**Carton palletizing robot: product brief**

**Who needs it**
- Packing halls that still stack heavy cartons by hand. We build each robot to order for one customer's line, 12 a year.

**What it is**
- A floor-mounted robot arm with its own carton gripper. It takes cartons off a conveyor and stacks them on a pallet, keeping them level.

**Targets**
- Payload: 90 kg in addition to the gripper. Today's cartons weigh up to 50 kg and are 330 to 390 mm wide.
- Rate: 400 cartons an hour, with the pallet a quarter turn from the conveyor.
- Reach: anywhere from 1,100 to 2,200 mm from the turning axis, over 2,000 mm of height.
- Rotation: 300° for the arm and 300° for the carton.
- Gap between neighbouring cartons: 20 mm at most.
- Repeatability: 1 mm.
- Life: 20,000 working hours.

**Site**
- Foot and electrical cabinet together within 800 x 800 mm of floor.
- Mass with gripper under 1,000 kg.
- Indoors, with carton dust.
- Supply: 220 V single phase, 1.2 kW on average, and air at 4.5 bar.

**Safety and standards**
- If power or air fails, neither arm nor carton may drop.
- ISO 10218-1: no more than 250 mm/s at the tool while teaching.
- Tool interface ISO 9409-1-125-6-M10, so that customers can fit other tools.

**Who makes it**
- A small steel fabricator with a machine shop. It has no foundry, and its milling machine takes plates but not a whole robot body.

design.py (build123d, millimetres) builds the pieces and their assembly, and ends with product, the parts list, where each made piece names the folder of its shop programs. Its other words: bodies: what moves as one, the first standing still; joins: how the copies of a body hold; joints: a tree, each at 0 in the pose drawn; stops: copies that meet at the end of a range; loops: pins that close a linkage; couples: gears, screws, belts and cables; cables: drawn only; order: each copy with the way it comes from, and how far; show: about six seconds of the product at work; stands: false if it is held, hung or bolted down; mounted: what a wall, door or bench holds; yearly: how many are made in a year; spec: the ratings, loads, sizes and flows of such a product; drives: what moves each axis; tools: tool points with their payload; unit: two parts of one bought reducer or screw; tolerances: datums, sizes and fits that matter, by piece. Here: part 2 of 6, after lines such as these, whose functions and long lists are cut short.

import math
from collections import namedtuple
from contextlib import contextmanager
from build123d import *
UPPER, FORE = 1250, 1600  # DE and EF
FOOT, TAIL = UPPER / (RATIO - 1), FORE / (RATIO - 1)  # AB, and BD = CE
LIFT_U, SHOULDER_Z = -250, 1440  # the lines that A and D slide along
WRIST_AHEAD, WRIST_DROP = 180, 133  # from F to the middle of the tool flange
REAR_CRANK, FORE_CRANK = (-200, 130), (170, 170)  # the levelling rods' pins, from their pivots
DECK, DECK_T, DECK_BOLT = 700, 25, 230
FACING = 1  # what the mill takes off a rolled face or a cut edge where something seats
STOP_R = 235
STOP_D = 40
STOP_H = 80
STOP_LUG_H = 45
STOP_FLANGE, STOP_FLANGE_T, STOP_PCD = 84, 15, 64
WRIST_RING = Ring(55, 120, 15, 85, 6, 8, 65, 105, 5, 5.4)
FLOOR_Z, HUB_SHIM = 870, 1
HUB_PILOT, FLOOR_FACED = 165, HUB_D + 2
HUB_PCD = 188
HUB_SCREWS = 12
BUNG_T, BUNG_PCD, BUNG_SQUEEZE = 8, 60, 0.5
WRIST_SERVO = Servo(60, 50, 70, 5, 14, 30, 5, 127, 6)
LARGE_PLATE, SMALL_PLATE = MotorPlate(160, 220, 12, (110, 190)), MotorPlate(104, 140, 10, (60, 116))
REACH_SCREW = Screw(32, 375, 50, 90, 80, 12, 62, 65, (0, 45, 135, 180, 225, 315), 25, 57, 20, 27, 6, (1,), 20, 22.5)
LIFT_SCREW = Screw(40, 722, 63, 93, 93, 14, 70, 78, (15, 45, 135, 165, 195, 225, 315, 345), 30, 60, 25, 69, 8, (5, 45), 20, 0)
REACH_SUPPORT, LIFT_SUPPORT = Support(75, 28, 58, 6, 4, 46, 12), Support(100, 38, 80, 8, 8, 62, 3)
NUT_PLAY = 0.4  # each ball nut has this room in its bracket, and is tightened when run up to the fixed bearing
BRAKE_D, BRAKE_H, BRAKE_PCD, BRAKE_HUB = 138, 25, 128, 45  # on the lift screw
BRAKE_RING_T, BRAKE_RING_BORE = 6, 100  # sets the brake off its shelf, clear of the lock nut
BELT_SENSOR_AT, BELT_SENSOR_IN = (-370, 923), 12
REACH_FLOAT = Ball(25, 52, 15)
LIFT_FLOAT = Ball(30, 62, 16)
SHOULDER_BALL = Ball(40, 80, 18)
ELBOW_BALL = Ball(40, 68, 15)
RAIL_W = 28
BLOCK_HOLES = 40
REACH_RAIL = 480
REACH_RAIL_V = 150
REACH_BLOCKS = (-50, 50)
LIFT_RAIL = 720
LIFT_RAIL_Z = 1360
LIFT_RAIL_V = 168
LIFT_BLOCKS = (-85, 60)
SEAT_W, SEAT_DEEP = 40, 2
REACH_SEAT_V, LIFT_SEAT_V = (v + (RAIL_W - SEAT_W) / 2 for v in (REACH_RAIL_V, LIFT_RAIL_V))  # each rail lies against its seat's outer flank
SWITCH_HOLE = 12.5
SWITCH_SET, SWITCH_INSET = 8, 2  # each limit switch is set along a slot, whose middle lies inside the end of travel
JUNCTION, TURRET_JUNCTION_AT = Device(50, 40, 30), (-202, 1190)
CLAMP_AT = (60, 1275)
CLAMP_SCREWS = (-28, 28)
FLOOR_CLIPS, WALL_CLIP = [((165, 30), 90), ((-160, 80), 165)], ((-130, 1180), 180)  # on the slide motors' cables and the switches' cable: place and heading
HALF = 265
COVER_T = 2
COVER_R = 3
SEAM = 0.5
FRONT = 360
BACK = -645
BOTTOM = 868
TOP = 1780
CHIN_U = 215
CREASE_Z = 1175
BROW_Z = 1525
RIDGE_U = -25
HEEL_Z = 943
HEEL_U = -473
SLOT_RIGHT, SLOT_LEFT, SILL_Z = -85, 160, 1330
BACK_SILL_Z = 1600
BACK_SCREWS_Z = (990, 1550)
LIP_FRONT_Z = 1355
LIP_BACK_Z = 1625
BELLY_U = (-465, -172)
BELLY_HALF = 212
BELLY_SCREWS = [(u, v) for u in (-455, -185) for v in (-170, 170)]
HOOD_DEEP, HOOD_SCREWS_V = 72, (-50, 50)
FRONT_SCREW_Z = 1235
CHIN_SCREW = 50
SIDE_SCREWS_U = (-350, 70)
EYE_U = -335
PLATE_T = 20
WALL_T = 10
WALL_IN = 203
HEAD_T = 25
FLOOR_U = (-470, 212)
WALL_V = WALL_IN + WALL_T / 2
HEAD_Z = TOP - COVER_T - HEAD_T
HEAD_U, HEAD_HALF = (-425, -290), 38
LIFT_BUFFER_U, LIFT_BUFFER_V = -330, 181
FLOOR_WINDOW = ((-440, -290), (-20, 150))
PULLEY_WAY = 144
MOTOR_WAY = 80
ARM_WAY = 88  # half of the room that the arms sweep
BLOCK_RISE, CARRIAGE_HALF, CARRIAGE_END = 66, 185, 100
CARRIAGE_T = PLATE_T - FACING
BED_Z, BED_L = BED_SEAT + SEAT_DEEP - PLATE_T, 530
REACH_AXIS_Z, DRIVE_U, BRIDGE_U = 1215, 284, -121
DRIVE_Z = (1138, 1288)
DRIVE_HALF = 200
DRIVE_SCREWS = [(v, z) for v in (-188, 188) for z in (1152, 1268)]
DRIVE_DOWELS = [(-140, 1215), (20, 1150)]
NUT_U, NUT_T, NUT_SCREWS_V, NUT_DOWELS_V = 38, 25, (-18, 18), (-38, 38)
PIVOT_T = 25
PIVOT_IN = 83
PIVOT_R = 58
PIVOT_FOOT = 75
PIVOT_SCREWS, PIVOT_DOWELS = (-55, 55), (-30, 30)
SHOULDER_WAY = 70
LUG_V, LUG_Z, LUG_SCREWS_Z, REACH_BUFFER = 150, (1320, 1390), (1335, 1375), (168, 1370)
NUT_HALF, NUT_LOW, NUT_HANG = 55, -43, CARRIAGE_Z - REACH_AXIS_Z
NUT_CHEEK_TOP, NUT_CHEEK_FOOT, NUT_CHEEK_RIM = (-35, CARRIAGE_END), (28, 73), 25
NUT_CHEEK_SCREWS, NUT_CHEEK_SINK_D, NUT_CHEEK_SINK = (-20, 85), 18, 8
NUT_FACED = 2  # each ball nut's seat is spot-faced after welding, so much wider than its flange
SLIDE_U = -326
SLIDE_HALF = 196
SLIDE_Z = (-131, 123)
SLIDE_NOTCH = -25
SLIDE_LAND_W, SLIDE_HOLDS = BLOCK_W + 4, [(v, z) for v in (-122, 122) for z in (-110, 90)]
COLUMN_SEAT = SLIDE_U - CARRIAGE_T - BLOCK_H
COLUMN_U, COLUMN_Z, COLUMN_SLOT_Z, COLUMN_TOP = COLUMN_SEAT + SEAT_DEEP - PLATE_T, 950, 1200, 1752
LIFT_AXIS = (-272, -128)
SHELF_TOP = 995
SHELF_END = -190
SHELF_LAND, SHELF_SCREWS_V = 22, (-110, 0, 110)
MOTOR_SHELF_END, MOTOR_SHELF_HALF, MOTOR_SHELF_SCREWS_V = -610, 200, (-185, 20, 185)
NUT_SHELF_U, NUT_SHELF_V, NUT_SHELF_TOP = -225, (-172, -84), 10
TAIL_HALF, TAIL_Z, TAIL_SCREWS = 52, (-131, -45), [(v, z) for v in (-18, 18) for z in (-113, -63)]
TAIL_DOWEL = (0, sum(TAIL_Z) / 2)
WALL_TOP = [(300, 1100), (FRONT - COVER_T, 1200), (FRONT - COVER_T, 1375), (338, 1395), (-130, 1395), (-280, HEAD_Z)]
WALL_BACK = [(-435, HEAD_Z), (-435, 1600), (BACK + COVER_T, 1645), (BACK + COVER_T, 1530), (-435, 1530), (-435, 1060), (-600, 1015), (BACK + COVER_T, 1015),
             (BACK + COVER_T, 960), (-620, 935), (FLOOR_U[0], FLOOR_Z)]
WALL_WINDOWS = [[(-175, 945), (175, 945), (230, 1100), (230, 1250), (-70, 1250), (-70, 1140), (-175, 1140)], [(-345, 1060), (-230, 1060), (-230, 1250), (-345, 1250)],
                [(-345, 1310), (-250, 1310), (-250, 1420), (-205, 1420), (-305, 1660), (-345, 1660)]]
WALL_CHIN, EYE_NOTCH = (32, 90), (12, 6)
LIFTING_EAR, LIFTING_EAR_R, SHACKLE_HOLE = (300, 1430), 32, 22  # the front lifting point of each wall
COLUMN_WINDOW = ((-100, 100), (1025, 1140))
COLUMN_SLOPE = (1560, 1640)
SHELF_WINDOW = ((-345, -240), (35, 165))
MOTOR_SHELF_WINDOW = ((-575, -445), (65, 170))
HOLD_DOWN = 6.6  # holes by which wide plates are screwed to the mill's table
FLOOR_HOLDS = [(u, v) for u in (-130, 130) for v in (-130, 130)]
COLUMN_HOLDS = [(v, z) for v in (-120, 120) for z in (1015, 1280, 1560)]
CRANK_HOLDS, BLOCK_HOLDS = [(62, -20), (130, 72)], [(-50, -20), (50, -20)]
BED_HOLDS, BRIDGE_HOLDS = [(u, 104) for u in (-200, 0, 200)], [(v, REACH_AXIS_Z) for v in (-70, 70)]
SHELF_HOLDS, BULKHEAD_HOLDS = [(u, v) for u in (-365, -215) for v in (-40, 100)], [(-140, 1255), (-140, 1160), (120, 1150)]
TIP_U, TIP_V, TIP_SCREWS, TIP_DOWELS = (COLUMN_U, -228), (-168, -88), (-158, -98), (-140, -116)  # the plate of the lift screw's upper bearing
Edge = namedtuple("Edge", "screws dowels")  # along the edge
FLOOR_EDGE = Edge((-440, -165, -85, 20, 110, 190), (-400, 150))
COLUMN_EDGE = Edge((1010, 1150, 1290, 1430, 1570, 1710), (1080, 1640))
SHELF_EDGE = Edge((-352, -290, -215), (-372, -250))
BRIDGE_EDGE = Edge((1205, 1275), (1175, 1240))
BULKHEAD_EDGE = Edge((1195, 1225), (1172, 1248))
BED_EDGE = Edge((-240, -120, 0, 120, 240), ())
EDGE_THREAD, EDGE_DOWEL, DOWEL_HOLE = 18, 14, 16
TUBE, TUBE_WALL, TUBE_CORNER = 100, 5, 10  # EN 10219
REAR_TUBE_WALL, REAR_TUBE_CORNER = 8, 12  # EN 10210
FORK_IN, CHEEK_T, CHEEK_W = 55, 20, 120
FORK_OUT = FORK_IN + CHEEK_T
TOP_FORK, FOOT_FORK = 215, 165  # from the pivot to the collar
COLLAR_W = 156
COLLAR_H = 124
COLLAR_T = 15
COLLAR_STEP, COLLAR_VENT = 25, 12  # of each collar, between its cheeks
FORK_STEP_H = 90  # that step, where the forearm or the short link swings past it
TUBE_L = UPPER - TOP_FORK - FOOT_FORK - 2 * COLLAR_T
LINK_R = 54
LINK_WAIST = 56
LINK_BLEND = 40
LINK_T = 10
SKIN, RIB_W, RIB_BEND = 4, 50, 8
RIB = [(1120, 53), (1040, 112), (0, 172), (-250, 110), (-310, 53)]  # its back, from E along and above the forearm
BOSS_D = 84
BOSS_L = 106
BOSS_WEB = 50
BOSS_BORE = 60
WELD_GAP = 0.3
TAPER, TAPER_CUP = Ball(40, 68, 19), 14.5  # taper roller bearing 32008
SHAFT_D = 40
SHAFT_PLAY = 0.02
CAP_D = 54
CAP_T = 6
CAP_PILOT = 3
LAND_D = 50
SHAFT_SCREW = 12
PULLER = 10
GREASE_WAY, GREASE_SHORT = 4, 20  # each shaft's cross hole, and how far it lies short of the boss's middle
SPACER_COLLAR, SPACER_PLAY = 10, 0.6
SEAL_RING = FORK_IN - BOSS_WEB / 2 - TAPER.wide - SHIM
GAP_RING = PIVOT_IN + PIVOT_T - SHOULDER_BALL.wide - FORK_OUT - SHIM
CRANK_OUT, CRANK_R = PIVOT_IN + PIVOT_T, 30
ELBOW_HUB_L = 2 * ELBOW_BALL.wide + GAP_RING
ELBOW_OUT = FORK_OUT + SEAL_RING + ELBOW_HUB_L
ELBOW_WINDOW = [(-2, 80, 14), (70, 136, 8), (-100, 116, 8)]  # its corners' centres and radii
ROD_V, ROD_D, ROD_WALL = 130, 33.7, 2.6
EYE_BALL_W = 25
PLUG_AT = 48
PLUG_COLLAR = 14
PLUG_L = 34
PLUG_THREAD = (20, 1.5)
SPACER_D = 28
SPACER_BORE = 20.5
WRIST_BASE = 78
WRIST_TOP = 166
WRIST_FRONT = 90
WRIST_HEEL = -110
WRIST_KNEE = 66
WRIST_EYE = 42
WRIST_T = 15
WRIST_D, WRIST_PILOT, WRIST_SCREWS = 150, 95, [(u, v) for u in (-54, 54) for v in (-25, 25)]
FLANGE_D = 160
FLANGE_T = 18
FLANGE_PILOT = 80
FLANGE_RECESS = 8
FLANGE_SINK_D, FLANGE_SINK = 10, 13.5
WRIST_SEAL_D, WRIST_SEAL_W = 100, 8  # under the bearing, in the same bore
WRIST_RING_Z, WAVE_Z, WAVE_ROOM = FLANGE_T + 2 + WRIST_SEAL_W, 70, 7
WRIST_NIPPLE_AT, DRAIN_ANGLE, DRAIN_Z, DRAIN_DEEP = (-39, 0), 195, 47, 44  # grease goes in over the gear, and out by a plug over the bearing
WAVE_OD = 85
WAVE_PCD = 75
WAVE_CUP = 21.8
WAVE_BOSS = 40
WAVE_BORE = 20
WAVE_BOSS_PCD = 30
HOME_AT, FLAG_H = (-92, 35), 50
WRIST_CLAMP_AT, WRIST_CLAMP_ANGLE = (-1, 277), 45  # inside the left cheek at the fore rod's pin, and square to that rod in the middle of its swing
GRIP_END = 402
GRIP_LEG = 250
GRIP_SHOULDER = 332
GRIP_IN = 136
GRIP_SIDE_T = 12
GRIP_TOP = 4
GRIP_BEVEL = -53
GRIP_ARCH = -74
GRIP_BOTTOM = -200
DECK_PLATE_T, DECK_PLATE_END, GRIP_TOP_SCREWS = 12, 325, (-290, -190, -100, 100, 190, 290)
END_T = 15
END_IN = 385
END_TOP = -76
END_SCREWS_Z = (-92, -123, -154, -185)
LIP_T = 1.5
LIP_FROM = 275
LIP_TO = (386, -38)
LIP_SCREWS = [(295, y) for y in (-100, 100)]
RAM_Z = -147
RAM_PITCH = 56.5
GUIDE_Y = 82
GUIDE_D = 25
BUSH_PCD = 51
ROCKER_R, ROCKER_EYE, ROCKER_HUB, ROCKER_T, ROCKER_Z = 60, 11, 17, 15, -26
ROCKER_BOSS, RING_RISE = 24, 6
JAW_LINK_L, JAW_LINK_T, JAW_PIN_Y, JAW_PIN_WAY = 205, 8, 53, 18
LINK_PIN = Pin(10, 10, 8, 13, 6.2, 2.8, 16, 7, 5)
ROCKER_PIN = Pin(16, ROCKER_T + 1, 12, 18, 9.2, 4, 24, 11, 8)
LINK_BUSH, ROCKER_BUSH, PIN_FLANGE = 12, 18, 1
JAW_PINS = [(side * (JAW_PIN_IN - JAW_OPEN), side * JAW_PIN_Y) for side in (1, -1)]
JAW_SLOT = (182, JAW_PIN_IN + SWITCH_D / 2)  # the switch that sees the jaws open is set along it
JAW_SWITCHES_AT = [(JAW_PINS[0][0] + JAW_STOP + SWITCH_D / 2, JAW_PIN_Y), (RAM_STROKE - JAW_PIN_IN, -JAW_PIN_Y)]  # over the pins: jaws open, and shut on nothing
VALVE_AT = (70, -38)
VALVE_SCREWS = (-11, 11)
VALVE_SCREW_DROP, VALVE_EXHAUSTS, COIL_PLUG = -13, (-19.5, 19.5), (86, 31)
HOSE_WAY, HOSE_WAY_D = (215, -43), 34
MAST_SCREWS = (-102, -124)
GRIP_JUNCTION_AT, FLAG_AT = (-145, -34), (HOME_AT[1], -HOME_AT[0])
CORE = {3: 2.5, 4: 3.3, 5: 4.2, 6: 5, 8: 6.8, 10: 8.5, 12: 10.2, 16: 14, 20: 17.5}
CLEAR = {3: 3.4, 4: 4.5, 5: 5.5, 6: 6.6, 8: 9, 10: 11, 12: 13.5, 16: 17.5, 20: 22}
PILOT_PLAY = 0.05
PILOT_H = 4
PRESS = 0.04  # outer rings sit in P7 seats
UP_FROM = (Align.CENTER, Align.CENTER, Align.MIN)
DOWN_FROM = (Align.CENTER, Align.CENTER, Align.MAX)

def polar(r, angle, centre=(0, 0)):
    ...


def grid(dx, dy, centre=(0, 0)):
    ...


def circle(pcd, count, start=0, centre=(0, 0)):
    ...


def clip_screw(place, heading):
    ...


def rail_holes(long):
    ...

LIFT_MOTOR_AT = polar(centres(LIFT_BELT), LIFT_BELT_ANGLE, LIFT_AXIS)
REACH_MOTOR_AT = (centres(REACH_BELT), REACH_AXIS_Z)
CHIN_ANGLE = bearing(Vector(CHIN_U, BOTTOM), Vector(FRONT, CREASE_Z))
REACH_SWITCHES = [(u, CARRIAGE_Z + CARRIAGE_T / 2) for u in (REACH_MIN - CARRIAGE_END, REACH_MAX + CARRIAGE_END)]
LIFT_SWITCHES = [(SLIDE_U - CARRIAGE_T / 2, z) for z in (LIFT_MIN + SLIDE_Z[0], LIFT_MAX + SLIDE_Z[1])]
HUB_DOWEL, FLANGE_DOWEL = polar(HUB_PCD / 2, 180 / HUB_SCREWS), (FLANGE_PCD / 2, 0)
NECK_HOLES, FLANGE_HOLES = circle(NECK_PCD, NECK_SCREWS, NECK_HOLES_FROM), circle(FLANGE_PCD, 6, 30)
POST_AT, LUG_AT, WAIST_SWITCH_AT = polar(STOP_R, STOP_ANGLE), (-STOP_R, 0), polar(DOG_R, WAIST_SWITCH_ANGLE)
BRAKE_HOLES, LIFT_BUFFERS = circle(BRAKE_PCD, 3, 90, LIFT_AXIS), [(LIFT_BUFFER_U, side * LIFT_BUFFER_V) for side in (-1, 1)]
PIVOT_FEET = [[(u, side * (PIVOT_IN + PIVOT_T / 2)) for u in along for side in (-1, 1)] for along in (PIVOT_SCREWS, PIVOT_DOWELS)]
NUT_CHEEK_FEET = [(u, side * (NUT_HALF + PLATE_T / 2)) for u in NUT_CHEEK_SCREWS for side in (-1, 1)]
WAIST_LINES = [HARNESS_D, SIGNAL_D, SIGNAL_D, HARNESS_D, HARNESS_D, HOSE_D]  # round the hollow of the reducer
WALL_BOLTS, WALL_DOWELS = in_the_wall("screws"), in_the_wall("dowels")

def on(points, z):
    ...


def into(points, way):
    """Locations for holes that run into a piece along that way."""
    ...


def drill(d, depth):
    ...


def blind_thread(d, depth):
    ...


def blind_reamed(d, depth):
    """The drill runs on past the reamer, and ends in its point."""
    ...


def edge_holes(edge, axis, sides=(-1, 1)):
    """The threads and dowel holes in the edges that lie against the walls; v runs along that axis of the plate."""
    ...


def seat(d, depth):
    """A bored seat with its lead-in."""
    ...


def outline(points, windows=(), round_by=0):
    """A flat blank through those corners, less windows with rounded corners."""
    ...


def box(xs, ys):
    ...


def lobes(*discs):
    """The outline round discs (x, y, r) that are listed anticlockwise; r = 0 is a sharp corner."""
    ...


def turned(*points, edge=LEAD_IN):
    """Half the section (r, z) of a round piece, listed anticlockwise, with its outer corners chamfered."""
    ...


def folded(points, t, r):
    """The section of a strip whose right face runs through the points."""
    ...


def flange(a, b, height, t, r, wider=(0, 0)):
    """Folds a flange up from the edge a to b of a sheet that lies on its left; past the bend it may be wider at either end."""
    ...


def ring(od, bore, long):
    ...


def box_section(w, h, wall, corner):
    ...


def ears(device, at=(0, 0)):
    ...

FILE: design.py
def stop_pin(long):
    """Goes through a bored hole in its plate, up to its flange."""
    r = (STOP_D - 2 * PILOT_PLAY) / 2
    with BuildPart() as piece:
        revolve(turned((0, -STOP_FLANGE_T), (STOP_FLANGE / 2, -STOP_FLANGE_T), (STOP_FLANGE / 2, 0), (r, 0), (r, long), (0, long), edge=1), Axis.Z)
        with on(circle(STOP_PCD, 4, 45), 0):
            drill(CLEAR[10], STOP_FLANGE_T)
    return piece.part


def make_stop_post():
    """Of ductile steel. It holds the drive's 2000 N m with a fifth of its strength. Hit at full speed, load and reach (630 J) it bends 13 degrees at 2.7 kN m,
    halts the turret within 4 degrees, and is then renewed."""
    return stop_pin(DECK_T + STOP_H)


def make_stop_lug():
    return stop_pin(PLATE_T + STOP_LUG_H)


def make_waist_bung():
    """Grips the six lines, and shuts the hollow waist against water, grease and dust."""
    with BuildPart() as bung:
        Cylinder((HUB_PILOT + BUNG_SQUEEZE) / 2, BUNG_T, align=UP_FROM)
        for point, d in zip(circle(BUNG_PCD, len(WAIST_LINES)), WAIST_LINES):
            with on([point], BUNG_T):
                drill(d, BUNG_T)
    return bung.part


# ======== Turret frame
def make_floor_plate():
    """The lift screw's brake and pulley go in through the notch."""
    with BuildPart() as plate:
        with BuildSketch():
            add(outline(box(FLOOR_U, (-WALL_IN, WALL_IN)), [box(*FLOOR_WINDOW)]))
            with Locations((LIFT_AXIS[0], LIFT_AXIS[1] - PULLEY_WAY / 2)):
                SlotCenterToCenter(PULLEY_WAY, PULLEY_WAY, rotation=90, mode=Mode.SUBTRACT)
        extrude(amount=PLATE_T)
        with into([(0, 0, 0)], (0, 0, 1)):
            drill(FLOOR_FACED, FACING)
        with into([(0, 0, FACING)], (0, 0, 1)):
            seat(HUB_PILOT, PLATE_T)
        for points, d in ((circle(HUB_PCD, HUB_SCREWS), CLEAR[12]), ([HUB_DOWEL, *circle(STOP_PCD, 4, 45, LUG_AT)], 10), ([LUG_AT], STOP_D), ([WAIST_SWITCH_AT], SWITCH_HOLE),
                          (FLOOR_HOLDS, HOLD_DOWN)):
            with on(points, PLATE_T):
                drill(d, PLATE_T)
        with on([clip_screw(*clip) for clip in FLOOR_CLIPS], PLATE_T):
            blind_thread(5, 12)
        with into([(u, v, 0) for u, v in BELLY_SCREWS], (0, 0, 1)):
            blind_thread(5, 12)
        edge_holes(FLOOR_EDGE, (0, 1))
    return plate.part


def chin(along, inside=COVER_T):
    """A point so far up the chin from its lower edge, and so far inside its outer face."""
    return polar(inside, CHIN_ANGLE + 90, polar(along, CHIN_ANGLE, (CHIN_U, BOTTOM)))


def make_side_wall():
    front, back = FRONT - COVER_T, BACK + COVER_T
    half, deep = EYE_NOTCH  # clears the tip of the eye bolt
    notch = [(EYE_U + half, HEAD_Z), (EYE_U + half, HEAD_Z - deep), (EYE_U - half, HEAD_Z - deep), (EYE_U - half, HEAD_Z)]
    corners = [(FLOOR_U[1], FLOOR_Z), *map(chin, WALL_CHIN), *WALL_TOP, *notch, *WALL_BACK]
    with BuildPart() as wall:
        extrude(outline(corners, WALL_WINDOWS), WALL_T)
        with BuildSketch():
            with Locations(polar(LIFTING_EAR_R, -90, LIFTING_EAR)):
                SlotCenterToCenter(2 * LIFTING_EAR_R, 2 * LIFTING_EAR_R, rotation=90)
        extrude(amount=WALL_T)
        with BuildSketch():
            for ends, angle in ((REACH_SWITCHES, 0), (LIFT_SWITCHES, 90)):
                with Locations(*[polar(way * SWITCH_INSET, angle, end) for end, way in zip(ends, (1, -1))]):
                    SlotCenterToCenter(SWITCH_SET, SWITCH_HOLE, rotation=angle)
        extrude(amount=WALL_T, mode=Mode.SUBTRACT)
        with on(ears(JUNCTION, TURRET_JUNCTION_AT) + [(CLAMP_AT[0] + u, CLAMP_AT[1]) for u in CLAMP_SCREWS], WALL_T):
            drill(4, WALL_T)
        with on([clip_screw(*WALL_CLIP)] + [(u, FLOOR_Z + PLATE_T / 2) for u in SIDE_SCREWS_U], WALL_T):
            drill(5, WALL_T)
        for points, d in ((sum(WALL_BOLTS.values(), []), CLEAR[10]), (sum(WALL_DOWELS.values(), []), 10), ([BELT_SENSOR_AT], SWITCH_HOLE), ([LIFTING_EAR], SHACKLE_HOLE)):
            with on(points, WALL_T):
                drill(d, WALL_T)
        with into([(front, z, WALL_T / 2) for z in (FRONT_SCREW_Z, LIP_FRONT_Z)], (-1, 0, 0)):
            blind_thread(5, 12)
        with into([(*chin(CHIN_SCREW), WALL_T / 2)], polar(1, CHIN_ANGLE + 90)):
            blind_thread(5, 12)
        with into([(back, z, WALL_T / 2) for z in (*BACK_SCREWS_Z, LIP_BACK_Z)], (1, 0, 0)):
            blind_thread(5, 12)
    return wall.part


def make_rail_bed():
    with BuildPart() as bed:
        extrude(outline(box((-BED_L / 2, BED_L / 2), (ARM_WAY, WALL_IN))), PLATE_T)
        with on([(0, REACH_SEAT_V)], PLATE_T):
            Box(BED_L, SEAT_W, SEAT_DEEP, align=DOWN_FROM, mode=Mode.SUBTRACT)
        with on([(u, REACH_RAIL_V) for u in rail_holes(REACH_RAIL)], PLATE_T):
            drill(8, PLATE_T)
        with on(BED_HOLDS, PLATE_T):
            drill(HOLD_DOWN, PLATE_T)
        edge_holes(BED_EDGE, (0, 1), [1])
    return bed.part


def make_column():
    """x is v, y is z. The slot lets the rear arm and the rear rod lean back."""
    rod_way, top, shelf = LIFT_RAIL_V - RAIL_W / 2 - 4, COLUMN_TOP, SHELF_TOP - PLATE_T / 2
    corners = [(-WALL_IN, COLUMN_Z), (WALL_IN, COLUMN_Z), (WALL_IN, top), (rod_way, top), (rod_way, COLUMN_SLOPE[1]), (ARM_WAY, COLUMN_SLOPE[0]),
               (ARM_WAY, COLUMN_SLOT_Z), (-ARM_WAY, COLUMN_SLOT_Z), (-ARM_WAY, top), (-WALL_IN, top)]
    with BuildPart() as column:
        extrude(outline(corners, [box(*COLUMN_WINDOW)]), PLATE_T)
        with on([(side * LIFT_SEAT_V, shelf) for side in (-1, 1)], PLATE_T):
            Box(SEAT_W, 2 * top, SEAT_DEEP, align=DOWN_FROM, mode=Mode.SUBTRACT)
        with on([(0, shelf)], PLATE_T):
            Box(2 * WALL_IN, SHELF_LAND, SEAT_DEEP, align=DOWN_FROM, mode=Mode.SUBTRACT)
        with on([(side * LIFT_RAIL_V, LIFT_RAIL_Z + z) for side in (-1, 1) for z in rail_holes(LIFT_RAIL)], PLATE_T):
            drill(8, PLATE_T)
        with on([(v, shelf) for v in SHELF_SCREWS_V], PLATE_T):
            drill(CLEAR[10], PLATE_T)
        with on(COLUMN_HOLDS, PLATE_T):
            drill(HOLD_DOWN, PLATE_T)
        with into([(v, top, PLATE_T / 2 - 1) for v in TIP_SCREWS], (0, -1, 0)):
            blind_thread(8, 18)
        with into([(v, top, PLATE_T / 2 - 1) for v in TIP_DOWELS], (0, -1, 0)):
            blind_reamed(8, DOWEL_HOLE)
        with into([(v, COLUMN_Z, PLATE_T / 2) for v in MOTOR_SHELF_SCREWS_V], (0, 1, 0)):
            blind_thread(10, EDGE_THREAD)
        edge_holes(COLUMN_EDGE, (1, 0))
    return column.part


def make_bulkhead():
    low, notch = DRIVE_Z[0] - 10, REACH_AXIS_Z - 47
    with BuildPart() as plate:
        extrude(outline([(-WALL_IN, low), (WALL_IN, low), (WALL_IN, BED_Z), (172, BED_Z), (172, notch), (-ARM_WAY, notch), (-ARM_WAY, BED_Z), (-WALL_IN, BED_Z)]),
                PLATE_T)
        with on(DRIVE_SCREWS, PLATE_T):
            drill(10, PLATE_T)
        with on(DRIVE_DOWELS, PLATE_T):
            drill(8, PLATE_T)
        with on(BULKHEAD_HOLDS, PLATE_T):
            drill(HOLD_DOWN, PLATE_T)
        edge_holes(BULKHEAD_EDGE, (1, 0))
    return plate.part


def make_bridge():
    low, saddle = REACH_AXIS_Z - 55, REACH_AXIS_Z + 40
    with BuildPart() as plate:
        extrude(outline([(-WALL_IN, low), (WALL_IN, low), (WALL_IN, BED_Z), (ARM_WAY, BED_Z), (ARM_WAY, saddle), (-ARM_WAY, saddle), (-ARM_WAY, BED_Z),
                         (-WALL_IN, BED_Z)],
                        [box((side * 140 - 30, side * 140 + 30), (low + 25, saddle)) for side in (-1, 1)]), PLATE_T)
        with on([(0, REACH_AXIS_Z)], PLATE_T):
            seat(REACH_FLOAT.od, PLATE_T)
        with on(BRIDGE_HOLDS, PLATE_T):
            drill(HOLD_DOWN, PLATE_T)
        edge_holes(BRIDGE_EDGE, (1, 0))
    return plate.part


def support_holes(support, centre=(0, 0)):
    return circle(support.pcd, support.count, 180 / support.count, centre)


def make_screw_shelf():
    with BuildPart() as plate:
        extrude(outline(box((COLUMN_SEAT, SHELF_END), (-WALL_IN, WALL_IN)), [box(*SHELF_WINDOW)]), PLATE_T)
        with on([LIFT_AXIS], PLATE_T):
            seat(LIFT_SUPPORT.od, LIFT_SUPPORT.sunk)
            drill(LIFT_SUPPORT.way, PLATE_T)
        with on(support_holes(LIFT_SUPPORT, LIFT_AXIS) + LIFT_BUFFERS, PLATE_T):
            drill(8, PLATE_T)
        with on(SHELF_HOLDS, PLATE_T):
            drill(HOLD_DOWN, PLATE_T)
        with into([(u, v, 0) for u, v in BRAKE_HOLES], (0, 0, 1)):
            blind_thread(4, 12)
        with into([(COLUMN_SEAT, v, PLATE_T / 2) for v in SHELF_SCREWS_V], (1, 0, 0)):
            blind_thread(10, EDGE_THREAD + 6)
        edge_holes(SHELF_EDGE, (0, 1))
    return plate.part


def make_brake_ring():
    with BuildPart() as plate:
        with BuildSketch():
            Circle(BRAKE_D / 2 + 3)
            Circle(BRAKE_RING_BORE / 2, mode=Mode.SUBTRACT)
        extrude(amount=BRAKE_RING_T)
        with on(circle(BRAKE_PCD, 3, 90), BRAKE_RING_T):
            drill(CLEAR[4], BRAKE_RING_T)
    return plate.part


def make_motor_shelf():
    with BuildPart() as plate:
        extrude(outline(box((MOTOR_SHELF_END, COLUMN_U + PLATE_T), (-MOTOR_SHELF_HALF, MOTOR_SHELF_HALF)), [box(*MOTOR_SHELF_WINDOW)]), WALL_T)
        with on([(COLUMN_U + PLATE_T / 2, v) for v in MOTOR_SHELF_SCREWS_V], WALL_T):
            drill(CLEAR[10], WALL_T)
        with on([LIFT_MOTOR_AT], WALL_T):
            drill(MOTOR_WAY, WALL_T)
        with on(grid(*LARGE_PLATE.slots, LIFT_MOTOR_AT), WALL_T):
            drill(8, WALL_T)
    return plate.part


def make_head_plate():
    """Takes an eye bolt, and on its inner side a buffer; the other wall's plate is this one turned over."""
    with BuildPart() as plate:
        extrude(outline(box(HEAD_U, (-HEAD_HALF, HEAD_HALF)), round_by=5), HEAD_T)
        with on([(EYE_U, 0)], HEAD_T):
            drill(16, HEAD_T)
        with on([(LIFT_BUFFER_U, WALL_V - LIFT_BUFFER_V)], HEAD_T):
            drill(8, HEAD_T)
    return plate.part


def make_buffer_lug():
    """x is v, y is z."""
    with BuildPart() as lug:
        extrude(outline(box((LUG_V, WALL_IN), LUG_Z)), PLATE_T)
        with on([REACH_BUFFER], PLATE_T):
            drill(8, PLATE_T)
        edge_holes(Edge(LUG_SCREWS_Z, ()), (1, 0), [1])
    return lug.part


# ======== Reach slide
def make_drive_plate():
    v, z = REACH_MOTOR_AT
    with BuildPart() as plate:
        extrude(outline(box((-DRIVE_HALF, DRIVE_HALF), DRIVE_Z), [box((v - 62, v + 47), (z - 45, z + 45))], 6), PLATE_T)
        with into([(0, z, 0)], (0, 0, 1)):
            seat(REACH_SUPPORT.od, REACH_SUPPORT.sunk)
            drill(REACH_SUPPORT.way, PLATE_T)
        with on(support_holes(REACH_SUPPORT, (0, z)), PLATE_T):
            drill(REACH_SUPPORT.screw, PLATE_T)
        with on(grid(*SMALL_PLATE.slots, REACH_MOTOR_AT) + DRIVE_DOWELS, PLATE_T):
            drill(8, PLATE_T)
        with on(DRIVE_SCREWS, PLATE_T):
            drill(CLEAR[10], PLATE_T)
        with into([(x, DRIVE_Z[1], PLATE_T / 2) for x in HOOD_SCREWS_V], (0, -1, 0)):
            blind_thread(5, 12)
    return plate.part


def make_belt_hood():
    """Keeps a hand that comes through the slot off the reach belt."""
    with BuildPart() as sheet:
        extrude(outline(box((0, HOOD_DEEP), (-DRIVE_HALF, DRIVE_HALF)), round_by=5), COVER_T)
        with on([(PLATE_T / 2, v) for v in HOOD_SCREWS_V], COVER_T):
            drill(CLEAR[5], COVER_T)
    return sheet.part


def make_reach_carriage():
    """Centred under D, and ground on both sides. The notch clears the short link and the rear arm."""
    end, half, notch, t = CARRIAGE_END, CARRIAGE_HALF, PIVOT_IN - 3, CARRIAGE_T
    with BuildPart() as plate:
        extrude(outline([(-end, -half), (end, -half), (end, half), (-end, half), (-end, notch), (-35, notch), (-35, -notch), (-end, -notch)], round_by=6), t)
        with on([p for u in REACH_BLOCKS for side in (-1, 1) for p in grid(BLOCK_HOLES, BLOCK_HOLES, (u, side * REACH_RAIL_V))], t):
            drill(CLEAR[8], t)
        with on([(NUT_U + NUT_T / 2, v) for v in NUT_SCREWS_V] + PIVOT_FEET[0], t):
            drill(CLEAR[12], t)
        with on(NUT_CHEEK_FEET, t):
            drill(CLEAR[10], t)
            drill(NUT_CHEEK_SINK_D, NUT_CHEEK_SINK)
        with on([(NUT_U + NUT_T / 2, v) for v in NUT_DOWELS_V] + PIVOT_FEET[1], t):
            drill(8, t)
    return plate.part


def make_nut_bracket():
    """Welded between its cheeks; their tops and the nut's seat are then milled square to each other. The drive's 8 kN tilt the seat by 0.42 mrad, of 0.5 allowed."""
    with BuildPart() as bracket:
        extrude(outline(box((-NUT_HALF, NUT_HALF), (NUT_LOW, NUT_HANG))), NUT_T)
        with on([(0, 0)], NUT_T):
            drill(REACH_SCREW.flange + NUT_FACED, FACING)
        with on([(0, 0)], NUT_T - FACING):
            seat(REACH_SCREW.nut + NUT_PLAY, NUT_T)
        with on([polar(REACH_SCREW.pcd / 2, a + 90) for a in REACH_SCREW.angles], NUT_T):
            drill(8, NUT_T)
        with into([(v, NUT_HANG, NUT_T / 2) for v in NUT_SCREWS_V], (0, -1, 0)):
            blind_thread(12, 24)
        with into([(v, NUT_HANG, NUT_T / 2) for v in NUT_DOWELS_V], (0, -1, 0)):
            blind_reamed(8, EDGE_DOWEL)
    return bracket.part


def make_nut_cheek():
    (back, front), rim = NUT_CHEEK_TOP, NUT_HANG - NUT_CHEEK_RIM
    with BuildPart() as plate:
        extrude(outline([*((u, NUT_LOW) for u in NUT_CHEEK_FOOT), (front, rim), (front, NUT_HANG), (back, NUT_HANG), (back, rim)]), PLATE_T)
        with into([(u, NUT_HANG, PLATE_T / 2) for u in NUT_CHEEK_SCREWS], (0, -1, 0)):
            blind_thread(10, EDGE_THREAD + 4)
    return plate.part


def pivot_block(crank):
    """Centred on D, with the bearing's seat on top; its foot is milled in the set-up that bores it. The left one reaches back to the rear rod's pin, and lies turned over."""
    with BuildPart() as block:
        extrude(lobes((-PIVOT_FOOT, -BLOCK_RISE, 0), (PIVOT_FOOT, -BLOCK_RISE, 0), *([(-REAR_CRANK[0], REAR_CRANK[1], CRANK_R)] if crank else []), (0, 0, PIVOT_R)),
                PIVOT_T)
        with on([(0, 0)], PIVOT_T):
            seat(SHOULDER_BALL.od - PRESS, SHOULDER_BALL.wide)
            drill(SHOULDER_WAY, PIVOT_T)
        with into([(u, -BLOCK_RISE, PIVOT_T / 2) for u in PIVOT_SCREWS], (0, 1, 0)):
            blind_thread(12, 24)
        with into([(u, -BLOCK_RISE, PIVOT_T / 2) for u in PIVOT_DOWELS], (0, 1, 0)):
            blind_reamed(8, EDGE_DOWEL)
        with on(CRANK_HOLDS if crank else BLOCK_HOLDS, PIVOT_T):
            drill(HOLD_DOWN, PIVOT_T)
        if crank:
            with on([(-REAR_CRANK[0], REAR_CRANK[1])], PIVOT_T):
                drill(20, PIVOT_T)
    return block.part


def make_right_pivot_block():
    return pivot_block(False)


def make_left_pivot_block():
    return pivot_block(True)


# ======== Lift slide
def make_lift_carriage():
    """x is v, y is the height from A. The two lands on its back, which lie on the blocks, are milled after welding."""
    half, notch, t = SLIDE_HALF, ARM_WAY - 4, PLATE_T
    with BuildPart() as plate:
        extrude(outline([(-half, SLIDE_Z[0]), (half, SLIDE_Z[0]), (half, SLIDE_Z[1]), (notch + 30, SLIDE_Z[1]), (notch, 20), (notch, SLIDE_NOTCH),
                         (-notch, SLIDE_NOTCH), (-notch, SLIDE_Z[1]), (-half, SLIDE_Z[1])], round_by=6), t)
        with on([(side * LIFT_RAIL_V, 0) for side in (-1, 1)], 0):
            Box(SLIDE_LAND_W, 2 * half, FACING, align=UP_FROM, mode=Mode.SUBTRACT)
        with on([p for z in LIFT_BLOCKS for side in (-1, 1) for p in grid(BLOCK_HOLES, BLOCK_HOLES, (side * LIFT_RAIL_V, z))], t):
            drill(CLEAR[8], t)
        with on(TAIL_SCREWS, t):
            drill(CLEAR[12], t)
        with on([TAIL_DOWEL], t):
            drill(10, t)
        with on(SLIDE_HOLDS, t):
            drill(HOLD_DOWN, t)
    return plate.part

def make_nut_shelf():
    """After welding, the carriage is clamped by its lands to an angle plate, and the nut's seat is spot-faced and bored square to them within 0.02 over its width."""
    with BuildPart() as plate:
        extrude(outline(box((SLIDE_U, NUT_SHELF_U), NUT_SHELF_V)), HEAD_T)
        with on([LIFT_AXIS], HEAD_T):
            drill(LIFT_SCREW.flange + NUT_FACED, FACING)
        with on([LIFT_AXIS], HEAD_T - FACING):
            seat(LIFT_SCREW.nut + NUT_PLAY, HEAD_T)
        with on([polar(LIFT_SCREW.pcd / 2, a, LIFT_AXIS) for a in LIFT_SCREW.angles], HEAD_T):
            drill(8, HEAD_T)
    return plate.part


def make_nut_gusset():
    under = NUT_SHELF_TOP - HEAD_T
    with BuildPart() as plate:
        extrude(outline([(SLIDE_U, under - 95), (SLIDE_U + 12, under - 95), (NUT_SHELF_U - 10, under - 12), (NUT_SHELF_U - 10, under), (SLIDE_U, under)]), WALL_T)
    return plate.part


def make_tip_plate():
    with BuildPart() as plate:
        extrude(outline(box(TIP_U, TIP_V), round_by=6), WRIST_T)
        with on([LIFT_AXIS], WRIST_T):
            seat(LIFT_FLOAT.od, WRIST_T)
        with on([(COLUMN_U + PLATE_T / 2 - 1, v) for v in TIP_SCREWS], WRIST_T):
            drill(CLEAR[8], WRIST_T)
        with on([(COLUMN_U + PLATE_T / 2 - 1, v) for v in TIP_DOWELS], WRIST_T):
            drill(8, WRIST_T)
    return plate.part


def make_tail_foot():
    with BuildPart() as plate:
        extrude(outline(box((-TAIL_HALF, TAIL_HALF), TAIL_Z)), PLATE_T)
        with on(TAIL_SCREWS, PLATE_T):
            drill(12, PLATE_T)
        with on([TAIL_DOWEL], PLATE_T):
            drill(10, PLATE_T)
    return plate.part


def make_tail_lug():
    foot = SLIDE_U + PLATE_T - LIFT_U
    with BuildPart() as plate:
        extrude(lobes((foot, TAIL_Z[1] - 4, 0), (foot, TAIL_Z[0] + 4, 0), (foot + 20, TAIL_Z[0] + 4, 0), (0, 0, LINK_R)), LINK_T)
        with on([(0, 0)], LINK_T):
            drill(BOSS_D + WELD_GAP, LINK_T)
    return plate.part


# ======== Covers
def side_cover(lip, hand):
    """Lies on its outer face, with x along u (hand 1) or against it (hand -1) and y up. Four flanges of that width close the top as far as the slot."""
    fold = COVER_T + COVER_R
    edge = [Vector(p) for p in ((FRONT, SILL_Z + SEAM), (FRONT, BROW_Z), (RIDGE_U, TOP), (BACK, TOP), (BACK, BACK_SILL_Z + SEAM))]
    normals = [Vector(0, 0, 1).cross(b - a).normalized() for a, b in zip(edge, edge[1:])]
    pairs = list(zip(normals[:1] + normals, normals + normals[-1:]))
    roots = [p + (m + n) * (fold / (1 + m.dot(n))) for p, (m, n) in zip(edge, pairs)]
    spare = [COVER_R * math.tan(math.radians(m.get_angle(n)) / 2) for m, n in pairs]
    relief = 2 * COVER_T
    front = [(FRONT, SILL_Z - relief), (FRONT - fold - relief, SILL_Z - relief), (FRONT - fold - relief, SILL_Z + SEAM)]
    back = [(BACK + fold + relief, BACK_SILL_Z + SEAM), (BACK + fold + relief, BACK_SILL_Z - relief), (BACK, BACK_SILL_Z - relief)]
    corners = [(HEEL_U, BOTTOM), (CHIN_U, BOTTOM), (FRONT, CREASE_Z), *front, *((p.X, p.Y) for p in roots), *back, (BACK, HEEL_Z)]
    with BuildPart() as cover:
        extrude(outline([(hand * u, z) for u, z in corners][::hand]), COVER_T)
        for k, (a, b) in enumerate(zip(roots, roots[1:])):
            along, gaps = (b - a).normalized(), [SEAM * (0 < i < len(normals)) for i in (k, k + 1)]
            ends = [(hand * p.X, p.Y) for p in (a + along * gaps[0], b - along * gaps[1])]
            flange(*ends[::hand], lip, COVER_T, COVER_R, [spare[k] + gaps[0] / 2, spare[k + 1] + gaps[1] / 2][::hand])
        with on([(hand * u, FLOOR_Z + PLATE_T / 2) for u in SIDE_SCREWS_U], COVER_T):
            drill(CLEAR[6], COVER_T)
        with into([(hand * EYE_U, TOP, HALF - WALL_V)], (0, -1, 0)):
            drill(CLEAR[16] + 1, COVER_T)
        for u, z, way in ((FRONT, LIP_FRONT_Z, -1), (BACK, LIP_BACK_Z, 1)):
            with into([(hand * u, z, HALF - WALL_V)], (hand * way, 0, 0)):
                drill(CLEAR[6], COVER_T)
    return cover.part


def make_left_cover():
    return side_cover(HALF - SLOT_LEFT, 1)


def make_right_cover():
    return side_cover(HALF + SLOT_RIGHT, -1)


def make_front_cover():
    with BuildPart() as cover:
        extrude(folded([(CHIN_U, BOTTOM), (FRONT, CREASE_Z), (FRONT, SILL_Z)], COVER_T, COVER_R), HALF - COVER_T - SEAM, both=True)
        with into([(FRONT, FRONT_SCREW_Z, side * WALL_V) for side in (-1, 1)], (-1, 0, 0)):
            drill(CLEAR[6], COVER_T)
        with into([(*chin(CHIN_SCREW, 0), side * WALL_V) for side in (-1, 1)], polar(1, CHIN_ANGLE + 90)):
            drill(CLEAR[6], COVER_T)
    return cover.part


def make_rear_cover():
    with BuildPart() as cover:
        extrude(folded([(BACK, BACK_SILL_Z), (BACK, HEEL_Z), (HEEL_U, BOTTOM)], COVER_T, COVER_R), HALF - COVER_T - SEAM, both=True)
        with into([(BACK, z, side * WALL_V) for z in BACK_SCREWS_Z for side in (-1, 1)], (1, 0, 0)):
            drill(CLEAR[6], COVER_T)
    return cover.part


def make_belly_guard():
    """Closes the floor plate's openings under the lift belt. Its slot lets it slide past the stop lug."""
    with BuildPart() as sheet:
        with BuildSketch():
            add(outline(box(BELLY_U, (-BELLY_HALF, BELLY_HALF)), round_by=8))
            with Locations((BELLY_U[1], 0)):
                SlotCenterToCenter(2 * (STOP_R + BELLY_U[1]), STOP_D + 4, mode=Mode.SUBTRACT)
        extrude(amount=COVER_T)
        with on(BELLY_SCREWS, COVER_T):
            drill(CLEAR[6], COVER_T)
    return sheet.part


# ======== Arms
def arm_tube(wall, corner):
    with BuildPart() as tube:
        extrude(box_section(TUBE, TUBE, wall, corner), TUBE_L)
    return tube.part


def make_arm_tube():
    """The front arm pushes and pulls, and is twisted to and fro as the waist starts and stops. Both ends are bevelled and welded through."""
    return arm_tube(TUBE_WALL, TUBE_CORNER)


def make_rear_arm_tube():
    """The rear arm is a lever, bent most at its lower collar, and shares the twist with the front arm. Both ends are bevelled and welded through."""
    return arm_tube(REAR_TUBE_WALL, REAR_TUBE_CORNER)


def stepped_collar(step_h):
    """Its step fills the fork and is welded to both cheeks. It spreads their load over the whole end of the tube."""
    with BuildPart() as collar:
        Box(COLLAR_H, COLLAR_W, COLLAR_T, align=UP_FROM)
        Box(step_h, 2 * FORK_IN, COLLAR_STEP, align=DOWN_FROM)
        with on([(0, 0)], COLLAR_T):  # vents the tube
            drill(COLLAR_VENT, COLLAR_T + COLLAR_STEP)
    return collar.part


def make_rear_foot_collar():
    return stepped_collar(COLLAR_H)


def make_fork_collar():
    return stepped_collar(FORK_STEP_H)


def cheek(long, pivots):
    with BuildPart() as plate:
        extrude(lobes((0, 0, CHEEK_W / 2), (long, -CHEEK_W / 2, 0), (long, CHEEK_W / 2, 0)), CHEEK_T)
        with on([(x, 0) for x in pivots], CHEEK_T):
            seat(SHAFT_D, CHEEK_T)
    return plate.part


def make_top_cheek():
    return cheek(TOP_FORK, [0])


def make_front_foot_cheek():
    return cheek(FOOT_FORK, [0])


def make_rear_foot_cheek():
    return cheek(FOOT + FOOT_FORK, [0, FOOT])


def make_link_plate():
    with BuildPart() as plate:
        with BuildSketch() as blank:
            with Locations((0, 0), (TAIL, 0)):
                Circle(LINK_R)
            with Locations((TAIL / 2, 0)):
                Rectangle(TAIL, LINK_WAIST)
            fillet([v for v in blank.vertices() if abs(abs(v.Y) - LINK_WAIST / 2) < 0.01], LINK_BLEND)
        extrude(amount=LINK_T)
        with on([(0, 0), (TAIL, 0)], LINK_T):
            drill(BOSS_D + WELD_GAP, LINK_T)
    return plate.part


def make_forearm_web():
    """From E, along the forearm."""
    with BuildPart() as web:
        extrude(lobes((-TAIL, 0, TUBE / 2), (FORE, 0, TUBE / 2)), SKIN)
        with on([(-TAIL, 0), (0, 0), (FORE, 0)], SKIN):
            drill(BOSS_D + WELD_GAP, SKIN)
    return web.part


def make_forearm_flange():
    """Runs between the webs, and is rolled round one end of them."""
    r, long = TUBE / 2, TAIL + FORE - SEAM
    with BuildPart() as strip:
        with BuildSketch():
            Circle(r)
            Circle(r - SKIN, mode=Mode.SUBTRACT)
            Rectangle(r, TUBE, align=(Align.MAX, Align.CENTER), mode=Mode.INTERSECT)
            Polygon(*box((0, long), (r - SKIN, r)), align=None)
        extrude(amount=r - SKIN, both=True)
    return strip.part


def make_rib_web():
    with BuildPart() as web:
        with BuildSketch() as blank:
            Polygon((RIB[0][0], TUBE / 2), *RIB, (RIB[-1][0], TUBE / 2), align=None)
            fillet([v for v in blank.vertices() if v.Y > TUBE], RIB_BEND + SKIN)
        extrude(amount=SKIN)
    return web.part


def make_rib_cap():
    with BuildPart() as cap:
        extrude(folded([(x, y + 0.3) for x, y in RIB], SKIN, RIB_BEND), RIB_W / 2 - SKIN, both=True)
    return cap.part


def housing(long, web, seat_d):
    """A boss with a bearing seat at each end of a web."""
    r, z = BOSS_D / 2, long / 2
    with BuildPart() as boss:
        revolve(turned((seat_d / 2, -z), (r, -z), (r, z), (seat_d / 2, z), (seat_d / 2, web / 2), (BOSS_BORE / 2, web / 2), (BOSS_BORE / 2, -web / 2),
                       (seat_d / 2, -web / 2)), Axis.Z)
    return boss.part


def make_pivot_boss():
    return housing(BOSS_L, BOSS_WEB, TAPER.od - PRESS)


def make_elbow_hub():
    return housing(ELBOW_HUB_L, GAP_RING, ELBOW_BALL.od - PRESS)


def headed_shaft(grip, boss):
    """The head seats on z = 0, and the cap draws up what lies within the grip. Grease goes from a nipple in the puller's thread to the boss, whose middle lies so far along."""
    r, end = (SHAFT_D - SHAFT_PLAY) / 2, grip - CAP_PILOT - 1
    with BuildPart() as shaft:
        revolve(turned((0, -CAP_T), (CAP_D / 2, -CAP_T), (CAP_D / 2, 0), (r, 0), (r, end), (0, end), edge=1), Axis.Z)
        with on([(0, 0)], end):
            blind_thread(SHAFT_SCREW, 28)
        with into([(0, 0, -CAP_T)], (0, 0, 1)):
            drill(PULLER, 16)
            drill(CORE[PULLER], CAP_T + boss - GREASE_SHORT + GREASE_WAY)
        with into([(0, r, boss - GREASE_SHORT)], (0, -1, 0)):
            drill(GREASE_WAY, r)
    return shaft.part


def make_pivot_shaft():
    return headed_shaft(2 * FORK_OUT, FORK_OUT)


def make_elbow_shaft():
    return headed_shaft(FORK_OUT + ELBOW_OUT, FORK_OUT)


def make_shoulder_shaft():
    return headed_shaft(2 * CRANK_OUT, CRANK_OUT)


def make_shaft_cap():
    pilot, hole, sink = (SHAFT_D - 0.2) / 2, CLEAR[SHAFT_SCREW] / 2, 1.12 * SHAFT_SCREW
    with BuildPart() as cap:
        revolve(turned((hole, -CAP_PILOT), (pilot, -CAP_PILOT), (pilot, 0), (CAP_D / 2, 0), (CAP_D / 2, CAP_T), (sink, CAP_T), (hole, CAP_T - sink + hole)), Axis.Z)
    return cap.part


def make_seal_ring():
    """A boss with its two rings is 1 mm narrower than its fork, and goes in freely; the shims follow."""
    return ring(LAND_D, SHAFT_D + 0.05, SEAL_RING)


def make_gap_ring():
    return ring(LAND_D - 2, SHAFT_D + 0.2, GAP_RING)


def make_bearing_spacer():
    """Stocked in lengths 0.02 apart, and picked for 0.02 to 0.05 of preload. Its collar keeps it in line with the shaft."""
    bore, r, collar, end, half = SHAFT_D / 2 + 0.5, LAND_D / 2 - 1, (BOSS_BORE - SPACER_PLAY) / 2, BOSS_WEB / 2, SPACER_COLLAR / 2
    with BuildPart() as spacer:
        revolve(turned((bore, -end), (r, -end), (r, -half), (collar, -half), (collar, half), (r, half), (r, end), (bore, end)), Axis.Z)
        with into([(0, r, side * (end + half) / 2) for side in (-1, 1)], (0, -1, 0)):
            drill(GREASE_WAY, r)
    return spacer.part


def make_elbow_plate():
    with BuildPart() as plate:
        extrude(lobes((0, 0, CHEEK_W / 2), (*FORE_CRANK, CRANK_R), (*REAR_CRANK, CRANK_R)), PLATE_T)
        extrude(lobes(*ELBOW_WINDOW), PLATE_T, mode=Mode.SUBTRACT)
        with on([(0, 0)], PLATE_T):
            drill(BOSS_D + WELD_GAP, PLATE_T)
        with on([FORE_CRANK, REAR_CRANK], PLATE_T):
            drill(20, PLATE_T)
    return plate.part


def rod_tube(centre_to_centre):
    with BuildPart() as tube:
        with BuildSketch():
            Circle(ROD_D / 2)
            Circle(ROD_D / 2 - ROD_WALL, mode=Mode.SUBTRACT)
        extrude(amount=centre_to_centre - 2 * (PLUG_AT + PLUG_COLLAR))
    return tube.part


def make_rear_rod_tube():
    return rod_tube(UPPER)


def make_fore_rod_tube():
    return rod_tube(FORE)


def make_rod_plug():
    spigot = ROD_D / 2 - ROD_WALL - 0.15
    with BuildPart() as plug:
        revolve(turned((0, 0), (ROD_D / 2, 0), (ROD_D / 2, PLUG_COLLAR), (spigot, PLUG_COLLAR), (spigot, PLUG_L), (0, PLUG_L)), Axis.Z)
        with on([(0, 0)], PLUG_L):
            drill(PLUG_THREAD[0], PLUG_L)
    return plug.part


def make_rod_spacer():
    return ring(SPACER_D, SPACER_BORE, ROD_V - EYE_BALL_W / 2 - CRANK_OUT)


def make_wrist_rod_spacer():
    return ring(SPACER_D, SPACER_BORE, ROD_V - EYE_BALL_W / 2 - FORK_OUT)


# ======== Wrist
def wrist_cheek(crank):
    """x is u and y is z, from the middle of the tool flange. The left one rises to the fore rod's pin."""
    eye, pin = (-WRIST_AHEAD, WRIST_DROP), (FORE_CRANK[0] - WRIST_AHEAD, FORE_CRANK[1] + WRIST_DROP)
    with BuildPart() as plate:
        extrude(lobes((*eye, WRIST_EYE), (WRIST_HEEL, WRIST_BASE, 0), (WRIST_FRONT, WRIST_BASE, 0), (WRIST_FRONT, WRIST_TOP, 0)), CHEEK_T)
        if crank:
            extrude(lobes((*eye, WRIST_EYE - 6), (WRIST_KNEE + 10, WRIST_DROP, 0), (*pin, CRANK_R)), CHEEK_T)
            with on([pin], CHEEK_T):
                drill(20, CHEEK_T)
            with on([polar(along, WRIST_CLAMP_ANGLE, WRIST_CLAMP_AT) for along in CLAMP_SCREWS], CHEEK_T):
                blind_thread(4, 10)
        with on([eye], CHEEK_T):
            seat(SHAFT_D, CHEEK_T)
    return plate.part


def make_left_wrist_cheek():
    return wrist_cheek(True)


def make_right_wrist_cheek():
    return wrist_cheek(False)


def make_wrist_floor():
    with BuildPart() as plate:
        extrude(outline(box((WRIST_HEEL, WRIST_FRONT), (-FORK_IN, FORK_IN))), WRIST_T)
        with into([(0, 0, 0)], (0, 0, 1)):
            seat(WRIST_PILOT, WAVE_ROOM)
            drill(WRIST_SERVO.pilot, WRIST_T)
        with on(circle(WRIST_SERVO.pcd, 4, 45), WRIST_T):
            drill(WRIST_SERVO.screw, WRIST_T)
        with on([WRIST_NIPPLE_AT], WRIST_T):
            drill(6, WRIST_T)
        with on(WRIST_SCREWS, WRIST_T):
            drill(CLEAR[8], WRIST_T)
        with on([HOME_AT], WRIST_T):
            drill(SWITCH_HOLE, WRIST_T)
    return plate.part


def make_wrist_front():
    with BuildPart() as plate:
        extrude(outline(box((-FORK_IN, FORK_IN), (WRIST_BASE + WRIST_T, WRIST_TOP))), WALL_T)
    return plate.part


def make_wrist_neck():
    low, ring_top, pilot = FLANGE_T + 1, WRIST_RING_Z + WRIST_RING.wide, (WRIST_PILOT - PILOT_PLAY) / 2
    room, clear, cup = WRIST_RING.od / 2, (WRIST_RING.pitch + WRIST_RING.roller) / 2, 33
    with BuildPart() as neck:
        revolve(turned((room, low), (WRIST_D / 2, low), (WRIST_D / 2, WRIST_BASE), (pilot, WRIST_BASE), (pilot, WRIST_BASE + PILOT_H),
                       (WAVE_OD / 2, WRIST_BASE + PILOT_H), (WAVE_OD / 2, WAVE_Z),
                       (cup, WAVE_Z), (cup, ring_top + 4), (clear, ring_top + 4), (clear, ring_top), (room, ring_top)), Axis.Z)
        with on(WRIST_SCREWS, WRIST_BASE):
            blind_thread(8, 18)
        with on(circle(WAVE_PCD, 12), WAVE_Z):
            blind_thread(4, 12)
        with into([(*p, ring_top) for p in circle(WRIST_RING.outer_pcd, WRIST_RING.count)], (0, 0, 1)):
            blind_thread(WRIST_RING.screw, 13)
        with into([(*polar(WRIST_D / 2, DRAIN_ANGLE), DRAIN_Z)], polar(-1, DRAIN_ANGLE)):
            drill(6, 10)
            drill(CORE[6], DRAIN_DEEP)
    return neck.part


def make_tool_flange():
    """ISO 9409-1-125-6-M10 below; above, the land that the seal runs on, and a spigot through the bearing to the flexspline."""
    spigot, land, top, nose = (WRIST_RING.bore - SHAFT_PLAY) / 2, (WRIST_RING.pitch - WRIST_RING.roller) / 2, WAVE_Z - WAVE_CUP, (WAVE_BORE - PILOT_PLAY) / 2
    with BuildPart() as piece:
        revolve(turned((0, FLANGE_RECESS), (FLANGE_PILOT / 2, FLANGE_RECESS), (FLANGE_PILOT / 2, 0), (FLANGE_D / 2, 0), (FLANGE_D / 2, FLANGE_T),
                       (WRIST_SEAL_D / 2, FLANGE_T), (WRIST_SEAL_D / 2, WRIST_RING_Z - 1), (land, WRIST_RING_Z - 1), (land, WRIST_RING_Z), (spigot, WRIST_RING_Z),
                       (spigot, top - 3), (WAVE_BOSS / 2, top - 3), (WAVE_BOSS / 2, top), (nose, top), (nose, top + 3), (0, top + 3)), Axis.Z)
        with on(FLANGE_HOLES + [FLANGE_DOWEL], FLANGE_T):
            drill(10, FLANGE_T)
        with into([(*p, FLANGE_RECESS) for p in circle(WRIST_RING.inner_pcd, WRIST_RING.count)], (0, 0, 1)):
            drill(CLEAR[WRIST_RING.screw], WRIST_RING_Z - FLANGE_RECESS)
            drill(FLANGE_SINK_D, FLANGE_SINK)
        with on(circle(WAVE_BOSS_PCD, 8), top):
            blind_thread(6, 9)
    return piece.part


# ======== Gripper
def gripper_side(valve):
    half = [(GRIP_LEG, GRIP_ARCH), (GRIP_LEG, GRIP_BOTTOM), (GRIP_END, GRIP_BOTTOM), (GRIP_END, GRIP_BEVEL), (GRIP_SHOULDER, GRIP_TOP)]
    with BuildPart() as plate:
        extrude(outline(half + [(-x, z) for x, z in half[::-1]], round_by=4), GRIP_SIDE_T)
        with on([(x, -DECK_PLATE_T / 2) for x in GRIP_TOP_SCREWS] + [(side * (END_IN + END_T / 2), z) for side in (-1, 1) for z in END_SCREWS_Z], GRIP_SIDE_T):
            drill(CLEAR[6], GRIP_SIDE_T)
        if valve:
            with on([(VALVE_AT[0] + x, VALVE_AT[1] + VALVE_SCREW_DROP) for x in VALVE_SCREWS] + ears(JUNCTION, GRIP_JUNCTION_AT), GRIP_SIDE_T):
                drill(4, GRIP_SIDE_T)
            with on([HOSE_WAY], GRIP_SIDE_T):
                drill(HOSE_WAY_D, GRIP_SIDE_T)
    return plate.part


def make_gripper_side():
    return gripper_side(False)


def make_gripper_valve_side():
    return gripper_side(True)


def make_gripper_top():
    with BuildPart() as plate:
        extrude(outline(box((-DECK_PLATE_END, DECK_PLATE_END), (-GRIP_IN, GRIP_IN))), DECK_PLATE_T)
        with on(FLANGE_HOLES, DECK_PLATE_T):
            drill(CLEAR[10], DECK_PLATE_T)
        with on([FLANGE_DOWEL], DECK_PLATE_T):
            drill(10, DECK_PLATE_T)
        with on([(0, 0)], DECK_PLATE_T):
            seat(FLANGE_PILOT, DECK_PLATE_T)
        with on([(side * x, y) for side in (-1, 1) for x, y in LIP_SCREWS], DECK_PLATE_T):
            drill(5, DECK_PLATE_T)
        with on([(0, y) for y in MAST_SCREWS] + [FLAG_AT], DECK_PLATE_T):
            drill(6, DECK_PLATE_T)
        for points, d in ((JAW_PINS, JAW_PIN_WAY), (JAW_SWITCHES_AT[1:], SWITCH_HOLE)):
            with on(points, DECK_PLATE_T):
                drill(d, DECK_PLATE_T)
        with BuildSketch():
            with Locations((sum(JAW_SLOT) / 2, JAW_PIN_Y)):
                SlotCenterToCenter(JAW_SLOT[1] - JAW_SLOT[0], SWITCH_HOLE)
        extrude(amount=DECK_PLATE_T, mode=Mode.SUBTRACT)
        for side in (-1, 1):
            with into([(x, side * GRIP_IN, DECK_PLATE_T / 2) for x in GRIP_TOP_SCREWS], (0, -side, 0)):
                blind_thread(6, 15)
    return plate.part


def make_centring_ring():
    """Centres the gripper in the tool flange; its boss carries the rocker."""
    r, boss = (FLANGE_PILOT - PILOT_PLAY) / 2, ROCKER_BOSS / 2
    with BuildPart() as piece:
        revolve(turned((0, ROCKER_Z), (boss, ROCKER_Z), (boss, -DECK_PLATE_T), (r, -DECK_PLATE_T), (r, RING_RISE), (0, RING_RISE)), Axis.Z)
        with into([(0, 0, ROCKER_Z)], (0, 0, 1)):
            blind_thread(ROCKER_PIN.screw, ROCKER_PIN.screw_l + 3)
    return piece.part


def make_rocker():
    with BuildPart() as rocker:
        extrude(lobes((-ROCKER_R, 0, ROCKER_EYE), (0, 0, ROCKER_HUB), (ROCKER_R, 0, ROCKER_EYE), (0, 0, ROCKER_HUB)), ROCKER_T)
        with on([(0, 0)], ROCKER_T):
            drill(ROCKER_BUSH, ROCKER_T)
        with on([(side * ROCKER_R, 0) for side in (-1, 1)], ROCKER_T):
            drill(LINK_PIN.screw, ROCKER_T)
    return rocker.part


def make_jaw_link():
    with BuildPart() as link:
        with BuildSketch():
            with Locations((JAW_LINK_L / 2, 0)):
                SlotCenterToCenter(JAW_LINK_L, 2 * ROCKER_EYE)
        extrude(amount=JAW_LINK_T)
        with on([(0, 0), (JAW_LINK_L, 0)], JAW_LINK_T):
            drill(LINK_BUSH, JAW_LINK_T)
    return link.part


def make_gripper_end():
    with BuildPart() as plate:
        extrude(outline(box((-GRIP_IN, GRIP_IN), (GRIP_BOTTOM, END_TOP))), END_T)
        with on(grid(RAM_PITCH, RAM_PITCH, (0, RAM_Z)), END_T):
            drill(CLEAR[8], END_T)
        for side in (-1, 1):
            with on([(side * GUIDE_Y, RAM_Z)], END_T):
                drill(GUIDE_D + 3, END_T)
            with on(circle(BUSH_PCD, 4, 45, (side * GUIDE_Y, RAM_Z)), END_T):
                drill(5, END_T)
            with into([(side * GRIP_IN, z, END_T / 2) for z in END_SCREWS_Z], (-side, 0, 0)):
                blind_thread(6, 15)
    return plate.part


def make_gripper_lip():
    with BuildPart() as lip:
        extrude(folded([LIP_TO, (GRIP_SHOULDER, LIP_T), (LIP_FROM, LIP_T)], LIP_T, 2 * LIP_T), GRIP_IN - SEAM, both=True)
        with into([(x, LIP_T, y) for x, y in LIP_SCREWS], (0, -1, 0)):
            drill(CLEAR[5], LIP_T)
    return lip.part
